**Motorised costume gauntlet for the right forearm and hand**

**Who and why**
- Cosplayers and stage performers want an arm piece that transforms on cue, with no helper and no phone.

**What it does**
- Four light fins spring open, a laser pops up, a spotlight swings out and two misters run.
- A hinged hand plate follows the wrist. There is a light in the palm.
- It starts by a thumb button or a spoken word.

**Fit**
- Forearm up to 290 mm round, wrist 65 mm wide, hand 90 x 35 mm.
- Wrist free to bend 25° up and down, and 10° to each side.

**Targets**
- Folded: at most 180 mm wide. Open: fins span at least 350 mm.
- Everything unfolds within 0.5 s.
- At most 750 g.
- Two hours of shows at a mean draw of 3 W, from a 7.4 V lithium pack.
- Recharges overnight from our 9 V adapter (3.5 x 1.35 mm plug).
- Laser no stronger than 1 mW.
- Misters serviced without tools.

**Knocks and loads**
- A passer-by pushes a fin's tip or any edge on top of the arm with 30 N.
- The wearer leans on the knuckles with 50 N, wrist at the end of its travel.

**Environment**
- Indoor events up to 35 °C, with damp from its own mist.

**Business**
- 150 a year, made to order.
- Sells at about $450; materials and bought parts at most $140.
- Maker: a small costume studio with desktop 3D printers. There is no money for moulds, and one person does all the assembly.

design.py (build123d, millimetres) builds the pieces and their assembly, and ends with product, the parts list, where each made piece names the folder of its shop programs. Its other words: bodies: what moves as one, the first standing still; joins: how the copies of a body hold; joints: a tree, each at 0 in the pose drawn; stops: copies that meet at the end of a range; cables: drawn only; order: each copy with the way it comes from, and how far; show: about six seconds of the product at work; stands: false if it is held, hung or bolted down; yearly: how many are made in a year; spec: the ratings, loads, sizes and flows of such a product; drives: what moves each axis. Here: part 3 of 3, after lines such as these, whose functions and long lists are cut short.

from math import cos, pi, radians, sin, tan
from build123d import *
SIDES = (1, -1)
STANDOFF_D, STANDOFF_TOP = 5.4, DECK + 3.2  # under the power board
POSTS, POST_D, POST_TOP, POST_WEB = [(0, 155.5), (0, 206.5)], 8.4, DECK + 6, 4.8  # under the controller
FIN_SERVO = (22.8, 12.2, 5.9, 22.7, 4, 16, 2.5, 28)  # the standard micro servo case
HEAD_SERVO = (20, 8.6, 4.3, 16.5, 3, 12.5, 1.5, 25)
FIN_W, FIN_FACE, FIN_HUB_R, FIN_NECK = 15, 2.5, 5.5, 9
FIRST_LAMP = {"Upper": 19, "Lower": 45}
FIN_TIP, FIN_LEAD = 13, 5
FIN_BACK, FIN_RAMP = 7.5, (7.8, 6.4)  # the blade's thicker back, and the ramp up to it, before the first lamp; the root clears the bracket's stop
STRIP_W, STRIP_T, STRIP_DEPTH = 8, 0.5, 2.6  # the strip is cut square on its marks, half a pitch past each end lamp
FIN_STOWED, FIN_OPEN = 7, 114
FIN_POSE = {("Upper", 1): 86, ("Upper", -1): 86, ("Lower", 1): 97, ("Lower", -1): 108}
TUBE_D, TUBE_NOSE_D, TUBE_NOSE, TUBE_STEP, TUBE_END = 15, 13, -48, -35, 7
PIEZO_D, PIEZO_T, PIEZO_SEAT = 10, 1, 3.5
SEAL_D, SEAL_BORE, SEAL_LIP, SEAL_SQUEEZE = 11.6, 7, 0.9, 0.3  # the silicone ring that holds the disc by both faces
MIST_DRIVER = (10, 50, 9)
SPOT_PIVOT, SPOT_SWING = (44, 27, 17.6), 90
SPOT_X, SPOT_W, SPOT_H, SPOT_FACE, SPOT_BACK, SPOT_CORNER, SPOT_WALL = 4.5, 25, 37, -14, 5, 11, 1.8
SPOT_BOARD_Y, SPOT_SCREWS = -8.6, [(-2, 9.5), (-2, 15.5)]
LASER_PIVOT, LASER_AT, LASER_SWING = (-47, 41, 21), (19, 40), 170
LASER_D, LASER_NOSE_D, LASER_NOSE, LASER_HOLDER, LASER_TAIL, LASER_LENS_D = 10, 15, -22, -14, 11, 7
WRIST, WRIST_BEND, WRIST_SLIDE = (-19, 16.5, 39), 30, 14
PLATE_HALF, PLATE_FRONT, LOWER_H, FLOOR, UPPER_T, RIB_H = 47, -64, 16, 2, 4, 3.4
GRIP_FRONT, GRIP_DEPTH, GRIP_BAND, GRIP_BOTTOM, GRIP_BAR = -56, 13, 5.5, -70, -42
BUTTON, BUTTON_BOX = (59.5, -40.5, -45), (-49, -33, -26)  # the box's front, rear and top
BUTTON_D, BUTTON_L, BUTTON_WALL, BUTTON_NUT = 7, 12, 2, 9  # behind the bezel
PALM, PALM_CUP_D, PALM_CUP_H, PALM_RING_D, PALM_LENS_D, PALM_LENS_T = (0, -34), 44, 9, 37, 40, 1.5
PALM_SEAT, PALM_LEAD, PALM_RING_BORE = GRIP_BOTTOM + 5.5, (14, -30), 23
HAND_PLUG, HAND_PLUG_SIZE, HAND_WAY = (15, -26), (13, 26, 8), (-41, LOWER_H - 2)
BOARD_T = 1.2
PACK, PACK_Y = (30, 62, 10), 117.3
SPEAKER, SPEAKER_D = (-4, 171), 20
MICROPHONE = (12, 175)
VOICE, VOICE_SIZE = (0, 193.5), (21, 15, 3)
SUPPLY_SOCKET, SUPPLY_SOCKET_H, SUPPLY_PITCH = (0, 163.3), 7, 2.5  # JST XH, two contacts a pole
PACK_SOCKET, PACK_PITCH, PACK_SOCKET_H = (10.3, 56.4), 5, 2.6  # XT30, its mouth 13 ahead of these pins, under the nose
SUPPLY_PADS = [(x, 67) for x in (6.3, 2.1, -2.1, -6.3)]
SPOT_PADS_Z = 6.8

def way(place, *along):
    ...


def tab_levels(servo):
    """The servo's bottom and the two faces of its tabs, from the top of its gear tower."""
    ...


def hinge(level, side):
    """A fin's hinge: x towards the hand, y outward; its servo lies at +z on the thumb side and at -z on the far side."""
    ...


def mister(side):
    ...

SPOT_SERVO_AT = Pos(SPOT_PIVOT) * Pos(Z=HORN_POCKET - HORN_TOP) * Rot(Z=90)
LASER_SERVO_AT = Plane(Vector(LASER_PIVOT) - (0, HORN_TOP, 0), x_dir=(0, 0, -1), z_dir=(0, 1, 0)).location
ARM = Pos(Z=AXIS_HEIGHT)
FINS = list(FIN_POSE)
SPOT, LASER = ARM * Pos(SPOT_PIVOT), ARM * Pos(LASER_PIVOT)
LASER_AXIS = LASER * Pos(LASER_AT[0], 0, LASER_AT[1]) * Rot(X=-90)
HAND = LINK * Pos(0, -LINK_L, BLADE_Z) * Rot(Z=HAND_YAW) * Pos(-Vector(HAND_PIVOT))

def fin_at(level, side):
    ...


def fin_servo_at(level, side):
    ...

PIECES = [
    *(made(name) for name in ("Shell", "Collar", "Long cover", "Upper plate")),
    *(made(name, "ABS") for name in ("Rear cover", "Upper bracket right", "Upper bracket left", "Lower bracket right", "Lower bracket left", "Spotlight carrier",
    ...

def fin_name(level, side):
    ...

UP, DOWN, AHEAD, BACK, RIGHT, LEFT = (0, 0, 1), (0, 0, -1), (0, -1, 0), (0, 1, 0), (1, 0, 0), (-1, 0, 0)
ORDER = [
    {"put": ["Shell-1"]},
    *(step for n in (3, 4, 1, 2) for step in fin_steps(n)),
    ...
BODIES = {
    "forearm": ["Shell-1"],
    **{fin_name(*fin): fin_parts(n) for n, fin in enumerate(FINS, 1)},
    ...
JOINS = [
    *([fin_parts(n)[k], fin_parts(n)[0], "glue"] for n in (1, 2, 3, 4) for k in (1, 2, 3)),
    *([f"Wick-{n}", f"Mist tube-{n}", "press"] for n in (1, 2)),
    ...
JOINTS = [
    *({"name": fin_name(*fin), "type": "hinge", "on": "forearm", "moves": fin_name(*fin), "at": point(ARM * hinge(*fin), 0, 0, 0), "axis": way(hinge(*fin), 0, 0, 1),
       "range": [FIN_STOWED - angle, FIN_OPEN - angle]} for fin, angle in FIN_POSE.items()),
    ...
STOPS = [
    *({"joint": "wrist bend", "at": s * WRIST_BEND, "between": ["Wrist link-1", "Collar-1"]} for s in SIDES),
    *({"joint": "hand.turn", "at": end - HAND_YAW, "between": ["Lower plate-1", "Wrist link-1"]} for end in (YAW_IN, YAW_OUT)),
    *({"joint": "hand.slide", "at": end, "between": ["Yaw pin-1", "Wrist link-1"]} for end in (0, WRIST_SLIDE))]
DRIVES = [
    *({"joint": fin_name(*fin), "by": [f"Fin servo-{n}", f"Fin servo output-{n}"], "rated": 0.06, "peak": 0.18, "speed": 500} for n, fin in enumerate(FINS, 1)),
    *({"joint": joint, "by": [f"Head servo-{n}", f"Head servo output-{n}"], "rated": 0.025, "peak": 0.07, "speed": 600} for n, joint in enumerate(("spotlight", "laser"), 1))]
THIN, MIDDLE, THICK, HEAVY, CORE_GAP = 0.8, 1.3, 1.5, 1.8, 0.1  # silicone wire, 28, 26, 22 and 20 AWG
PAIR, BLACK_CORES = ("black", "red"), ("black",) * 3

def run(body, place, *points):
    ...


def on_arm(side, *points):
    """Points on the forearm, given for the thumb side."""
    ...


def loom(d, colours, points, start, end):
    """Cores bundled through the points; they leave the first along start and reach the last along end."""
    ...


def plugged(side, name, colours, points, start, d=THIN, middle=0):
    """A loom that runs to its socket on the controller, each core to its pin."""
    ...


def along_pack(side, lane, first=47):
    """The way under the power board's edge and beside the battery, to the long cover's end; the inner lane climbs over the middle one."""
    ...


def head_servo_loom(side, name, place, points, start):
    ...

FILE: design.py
def fin_looms(level, side):
    """The strip's loom leaves the fin's back and crosses to the arm on the hinge's axis, where it only twists."""
    fin, root = fin_at(level, side), FIRST_LAMP[level] - FIN_LEAD
    along_back = [(root + 0.5, FIN_BACK + 4, -6 * side)]
    if level == "Lower":
        along_back = [(root - 6, FIN_BACK + 4.5, 0), (FIN_NECK + 14, FIN_HUB_R + 1.5, 0), (FIN_NECK + 4.5, FIN_HUB_R + 4, -6 * side)]
    strip = run(fin_name(level, side), fin, (root, STRIP_DEPTH - FIN_FACE, 0), (root, FIN_BACK - 5, 0), (root, FIN_BACK, 0), *along_back, (FIN_NECK + 2, FIN_HUB_R, -15 * side))
    strip += run("forearm", ARM * hinge(level, side), (0, 0, -19 * side))
    servo = run("forearm", fin_servo_at(level, side), (-FIN_SERVO[2], 0, tab_levels(FIN_SERVO)[0] + 2))
    if level == "Upper":
        servo += on_arm(side, (22, 243.5, 50), (17, 249, 51), (11.5, 242, 53), (12.5, 224, 57))
        strip += on_arm(side, (58, 216, 13), (52, 205, 14), (43, 203.5, 22), (35, 201, 30), (28.5, 191, 37), (26, 180, 45), (24, 177, 54))
        return plugged(side, "Upper servo", (*PAIR, "orange"), servo, BACK) + plugged(side, "Upper strip", BLACK_CORES, strip, way(fin, 0, 1, 0))
    servo += on_arm(side, (59, 212, -9), (55, 211, -2), (53, 203, 5), (47.5, 198, 17), (38, 198, 32), (28, 200, 43), (24, 200.4, 54))
    strip += on_arm(side, (42, 212, -61), (54, 219, -52), (56, 219, -32), (54.5, 218, -14), (53.5, 214, 0), (51.5, 205.5, 9), (47, 200.5, 18), (37.5, 195, 29.5), (32, 185, 40), (28.5, 175, 49), (24, 170.5, 55.5))
    return plugged(side, "Lower servo", BLACK_CORES, servo, BACK) + plugged(side, "Lower strip", BLACK_CORES, strip, way(fin, 0, 1, 0))


def mist_looms(side):
    clamp, (width, length, height) = ARM * mister(side), MIST_DRIVER
    face = PIEZO_SEAT + SEAL_LIP + PIEZO_T
    to_piezo = run("forearm", clamp, *((side * x, y, 0) for x, y in ((face + 0.35, PIEZO_D / 2 - 0.2), (face + 1.4, TUBE_END + 1.5), (width / 2, TUBE_END + 7))))
    enable = run("forearm", clamp, (-side * 2, TUBE_END + 5, height / 2))
    if side > 0:
        enable += on_arm(side, (55, 147.5, 25.5), (55.5, 137.5, 30.5), (49, 133.5, 37), (41.5, 142.5, 38), (36, 165, 41.5), (32, 180, 48), (26, 186.5, 56))
    else:
        enable += on_arm(side, (52, 153, 25), (43, 158, 33), (35, 168, 43.5), (31, 179, 50), (25, 183, 57))
    supply = run("forearm", clamp, (0, TUBE_END + length, 2))
    supply += on_arm(side, (59.5, 205, 9), (57, 222, 14), (56.5, 242, 13.5), (45, 249, 21), (32, 248, 35), (18, 247, 43), (7, 239, 46), (8, 222, 49.5), (11.6, 211, 51), (14.5, 202, 51.5), (24, 197, 51.5), (30.5, 191.5, 54.5), (26, 185.5, 57.6))
    return (loom(THIN, BLACK_CORES[:2], to_piezo, way(clamp, side * 0.3, 1, 0), way(clamp, -side, 1, 0))
            + plugged(side, "mist", ["red"], enable, way(clamp, *UP), THICK, 1) + plugged(side, "mist", PAIR, supply, way(clamp, *BACK), MIDDLE, -0.5))


def supply_lead(k):
    """The kth of the four leads from the power board, beside the battery, to the top of the controller's inlet."""
    (x, y), pin, out, up = SUPPLY_PADS[k], SUPPLY_SOCKET[0] + SUPPLY_PITCH * (1.5 - k), 1.6 * (k % 2), 1.6 * (k // 2)
    top = POST_TOP + BOARD_T + SUPPLY_SOCKET_H
    points = on_arm(1, (x, y, STANDOFF_TOP + BOARD_T), (x + 4, y + 4, 58.6), (13.4 + out, 79, 56.2 + up), (16 + out, 88, 54 + up), (16.1 + out, 100, 53.6 + up), (16.1 + out, 130, 53.6 + up), (16.3 + out, 139, 55.2 + up),
                    (14.4 + out, 147, 61.5 + up), (pin + 11, 157, 68), (pin + 3.5, SUPPLY_SOCKET[1] - 1.4, 68.6), (pin, SUPPLY_SOCKET[1], top))
    return loom(THICK, ["red" if k < 2 else "black"], points, UP, DOWN)


def pack_lead(colour, side):
    """From the battery, over the power board and round under the nose; the last straight is the plug's body."""
    (x, y), z = PACK_SOCKET, STANDOFF_TOP + BOARD_T + PACK_SOCKET_H
    x += side * PACK_PITCH / 2
    turn = [(1 - (9 + side) * cos(radians(a)), 27 - (9 + side) * sin(radians(a)), 54) for a in (0, 45, 90, 135)]
    points = on_arm(1, (-side, PACK_Y - PACK[1] / 2, 55.5), (-1.5 - side, 77, 56), (-8.8 - side, 65, 56.5), (-8 - side, 54, 57.3), (-8 - side, 42, 56), *turn, (x, y - 25, z), (x, y, z))
    return loom(HEAVY, [colour], points, AHEAD, BACK)


def hand_loom(d, colours, across_plug, y, points, end=DOWN):
    """From the hand's plug, out of the plate's thumb side, and down."""
    plug = (HAND_PLUG[0] + across_plug, HAND_PLUG[1] + HAND_PLUG_SIZE[1] / 2, FLOOR + 4)
    way_out = [(x, -11 + y, LOWER_H - 1.7) for x in (PLATE_HALF - 7, PLATE_HALF)]
    return loom(d, colours, run("hand", HAND, plug, (plug[0] + 7, -6.5, 8 - across_plug), *way_out, *points), way(HAND, *BACK), end)


# Supply: the 2S pack gives 7.4 V, 8 A at most, through an XT30 plug (15 A), a 20 AWG pair, a 6.3 A fuse and the power switch's MOSFET.
# Charging: the 9 V adapter that comes with it feeds the jack; the power board's charger limits to 0.3 A and 8.2 V, and folds the current back on a flat pack or a 12 V adapter.
# Rail: the power board's 8 A step-down converter gives 5 V, 6 A, by two 22 AWG pairs to the controller. The power switch cuts this rail, and with it every drive.
# Peak: six stalled servos 3.6 A and all else 1.7 A make 5.3 A on the rail, and 4.5 A from an empty pack.
# Servos: six, 0.7 A (fins) and 0.4 A (heads) stalled; each has its own driver and potentiometer, and three cores to its socket.
# Their 5 V passes a shunt and a MOSFET, which the controller opens when one jams. Every socket's 5 V passes a resettable fuse, which holds less than the 1 A of its contact.
# Colour lamps: four strips and the palm ring, dimmed by the controller to 0.2 A each, on three cores. The palm ring and the thumb button share the hand's four cores.
# Spotlight 0.13 A and laser 0.03 A: a low-side MOSFET and two cores each.
# Mist drivers: 0.2 A each, with a pair for 5 V, an enable wire, and two cores to the piezo disc.
# Voice module: 0.1 A, four cores to the controller's serial port, and two each to microphone and speaker.
# Hot melt relieves each soldered end, pots the piezo leads in their notch and tacks the looms to the cuff; it isn't drawn
HEAD_OUTLET = (HEAD_SERVO[0] / 2 - HEAD_SERVO[2], 0, tab_levels(HEAD_SERVO)[0])
BUTTON_LUG = (BUTTON[0] - BUTTON_L + 3, BUTTON[1], BUTTON[2] + BUTTON_D / 2)
VOICE_FRONT = VOICE[1] - VOICE_SIZE[1] / 2
LOOMS = [
    pack_lead("red", 1), pack_lead("black", -1),
    *(supply_lead(k) for k in range(len(SUPPLY_PADS))),
    *(fin_looms(*fin) for fin in FINS),
    *(mist_looms(side) for side in SIDES),
    plugged(1, "voice", (*PAIR, "red", "orange"), on_arm(1, (VOICE_SIZE[0] / 2, VOICE_FRONT + 3, 50), (17, 184, 49.8), (20.5, 174, 50.5), (24.5, 165.5, 52), (23.5, 162.5, 56)), RIGHT),
    loom(THIN, PAIR, on_arm(1, (SPEAKER[0], VOICE_FRONT, 50), (SPEAKER[0], SPEAKER[1] + SPEAKER_D / 2, 50)), AHEAD, AHEAD),
    loom(THIN, PAIR, on_arm(1, (8, VOICE_FRONT, 50), (MICROPHONE[0], MICROPHONE[1] + 3, 50)), AHEAD, AHEAD),
    head_servo_loom(1, "spot servo", SPOT_SERVO_AT, [(44, 39, -10.5), (42.3, 48, -6.5), (40.2, 49.2, 8), (39, 49.5, 23), (33.5, 47.5, 35), (26, 41.5, 43), (18.5, 39.5, 48)], DOWN),
    head_servo_loom(-1, "laser servo", LASER_SERVO_AT, [(45.5, 12, 19), (41, 13, 27), (38.5, 20, 33.5), (37, 28, 41), (34, 35, 49), (24, 37.2, 49.5), (17, 41, 49.5)], AHEAD),
    plugged(1, "spotlight", BLACK_CORES[:2], run("spotlight", SPOT, (SPOT_X, SPOT_BOARD_Y + BOARD_T, SPOT_PADS_Z), (SPOT_X, SPOT_BACK + 1, SPOT_PADS_Z))
            + on_arm(1, (36, 44.5, 35), (28, 39, 44), (21.5, 39.5, 49)) + along_pack(1, 2) + on_arm(1, (23, 147, 51), (24.5, 153, 55)), BACK),
    plugged(-1, "laser", BLACK_CORES[:2], run("laser", LASER_AXIS, (0, 0, LASER_TAIL)) + run("laser", LASER, (16, 18, 37), (7, 20, 26), (-1, 20, 11), (-4, 20, 0))
            + on_arm(-1, (61, 63, 25), (65, 65, 44), (66.5, 65, 57), (59, 65, 64), (45, 64, 63), (37, 56, 55), (30.5, 51.5, 50.5), (23.5, 54.6, 49.7)) + along_pack(-1, 2, 61) + on_arm(-1, (23, 147, 51), (24.5, 153, 55)), BACK),
    plugged(-1, "hand", ("black",) * 4, run("hand", HAND, (HAND_PLUG[0], HAND_PLUG[1] - HAND_PLUG_SIZE[1] / 2, FLOOR + 5.5), (9, -45, 9), (-8, -44.5, 11), (-28, -43.5, 12), (-35.3, -35, 13), (-35.3, -22, 13),
                                           (HAND_WAY[0] + 0.6, -9, HAND_WAY[1]), (HAND_WAY[0], 0, HAND_WAY[1]), (-38.5, 7, 21))
            + on_arm(-1, (34, 12, 70), (25, 12, 88), (15, 13.5, 79), (13.5, 22, 62), (14.5, 33, 53), (17, 41, 50.4)) + along_pack(-1, 1) + on_arm(-1, (20, 148, 49.6), (24.5, 158, 51.5), (24, 162, 55.5)), way(HAND, *AHEAD)),
    hand_loom(1.4, BLACK_CORES[:2], 2, -1.5, [(53, -15, 9), (55, -27, -6), (55.6, BUTTON[1], -22), (55.4, BUTTON[1], -33), BUTTON_LUG], (-1, 0, -1)),
    hand_loom(THIN, BLACK_CORES, -2, 1.8, [(54, -10, 8), (56, -15, -10), (56, -32, -18), (55.6, -37.2, -26), (55, -37.2, -34), (53, -34, -45), (50, -31, -53), (38, -32, -54), (17, -30.5, -53),
                                           (*PALM_LEAD, GRIP_BOTTOM + PALM_CUP_H), (*PALM_LEAD, PALM_SEAT)])]
CABLES = [core for cores in LOOMS for core in cores]

STOWED = {**{fin_name(*fin): FIN_STOWED - angle for fin, angle in FIN_POSE.items()}, "spotlight": SPOT_SWING, "laser": LASER_SWING}
SHOW = [
    {"move": STOWED, "seconds": 1.2},
    {"move": {"wrist bend": -20, "hand.turn": -12}, "seconds": 0.6},
    {"move": {"wrist bend": 20, "hand.turn": 0, "hand.slide": WRIST_SLIDE}, "seconds": 0.6},
    {"move": {"wrist bend": 0, "hand.turn": 18}, "seconds": 0.4},
    {"move": {"hand.turn": 0}, "seconds": 0.3},
    {"move": {"hand.slide": 0, "spotlight": 0, "laser": 0}, "seconds": 0.8},
    {"move": {fin_name(*fin): FIN_OPEN - angle for fin, angle in FIN_POSE.items()}, "seconds": 1.2},
    {"move": {fin_name(*fin): 0 for fin in FINS}, "seconds": 0.4},
    {"light": True, "seconds": 1}]

product = {
    "name": "Wearable motorised forearm gauntlet",
    "yearly": 150,
    "pieces": {name: piece for entry in PIECES for name, piece in entry.items()},
    "bodies": BODIES,
    "joins": JOINS,
    "joints": JOINTS,
    "stops": STOPS,
    "drives": DRIVES,
    "cables": CABLES,
    "order": ORDER,
    "show": SHOW,
    "stands": False,  # worn on the forearm
    "spec": {"grams": 650, "volts": 7.4, "watts": 3, "run_hours": 2},  # the mean of a show; all lamps and both misters together take 9 W
}
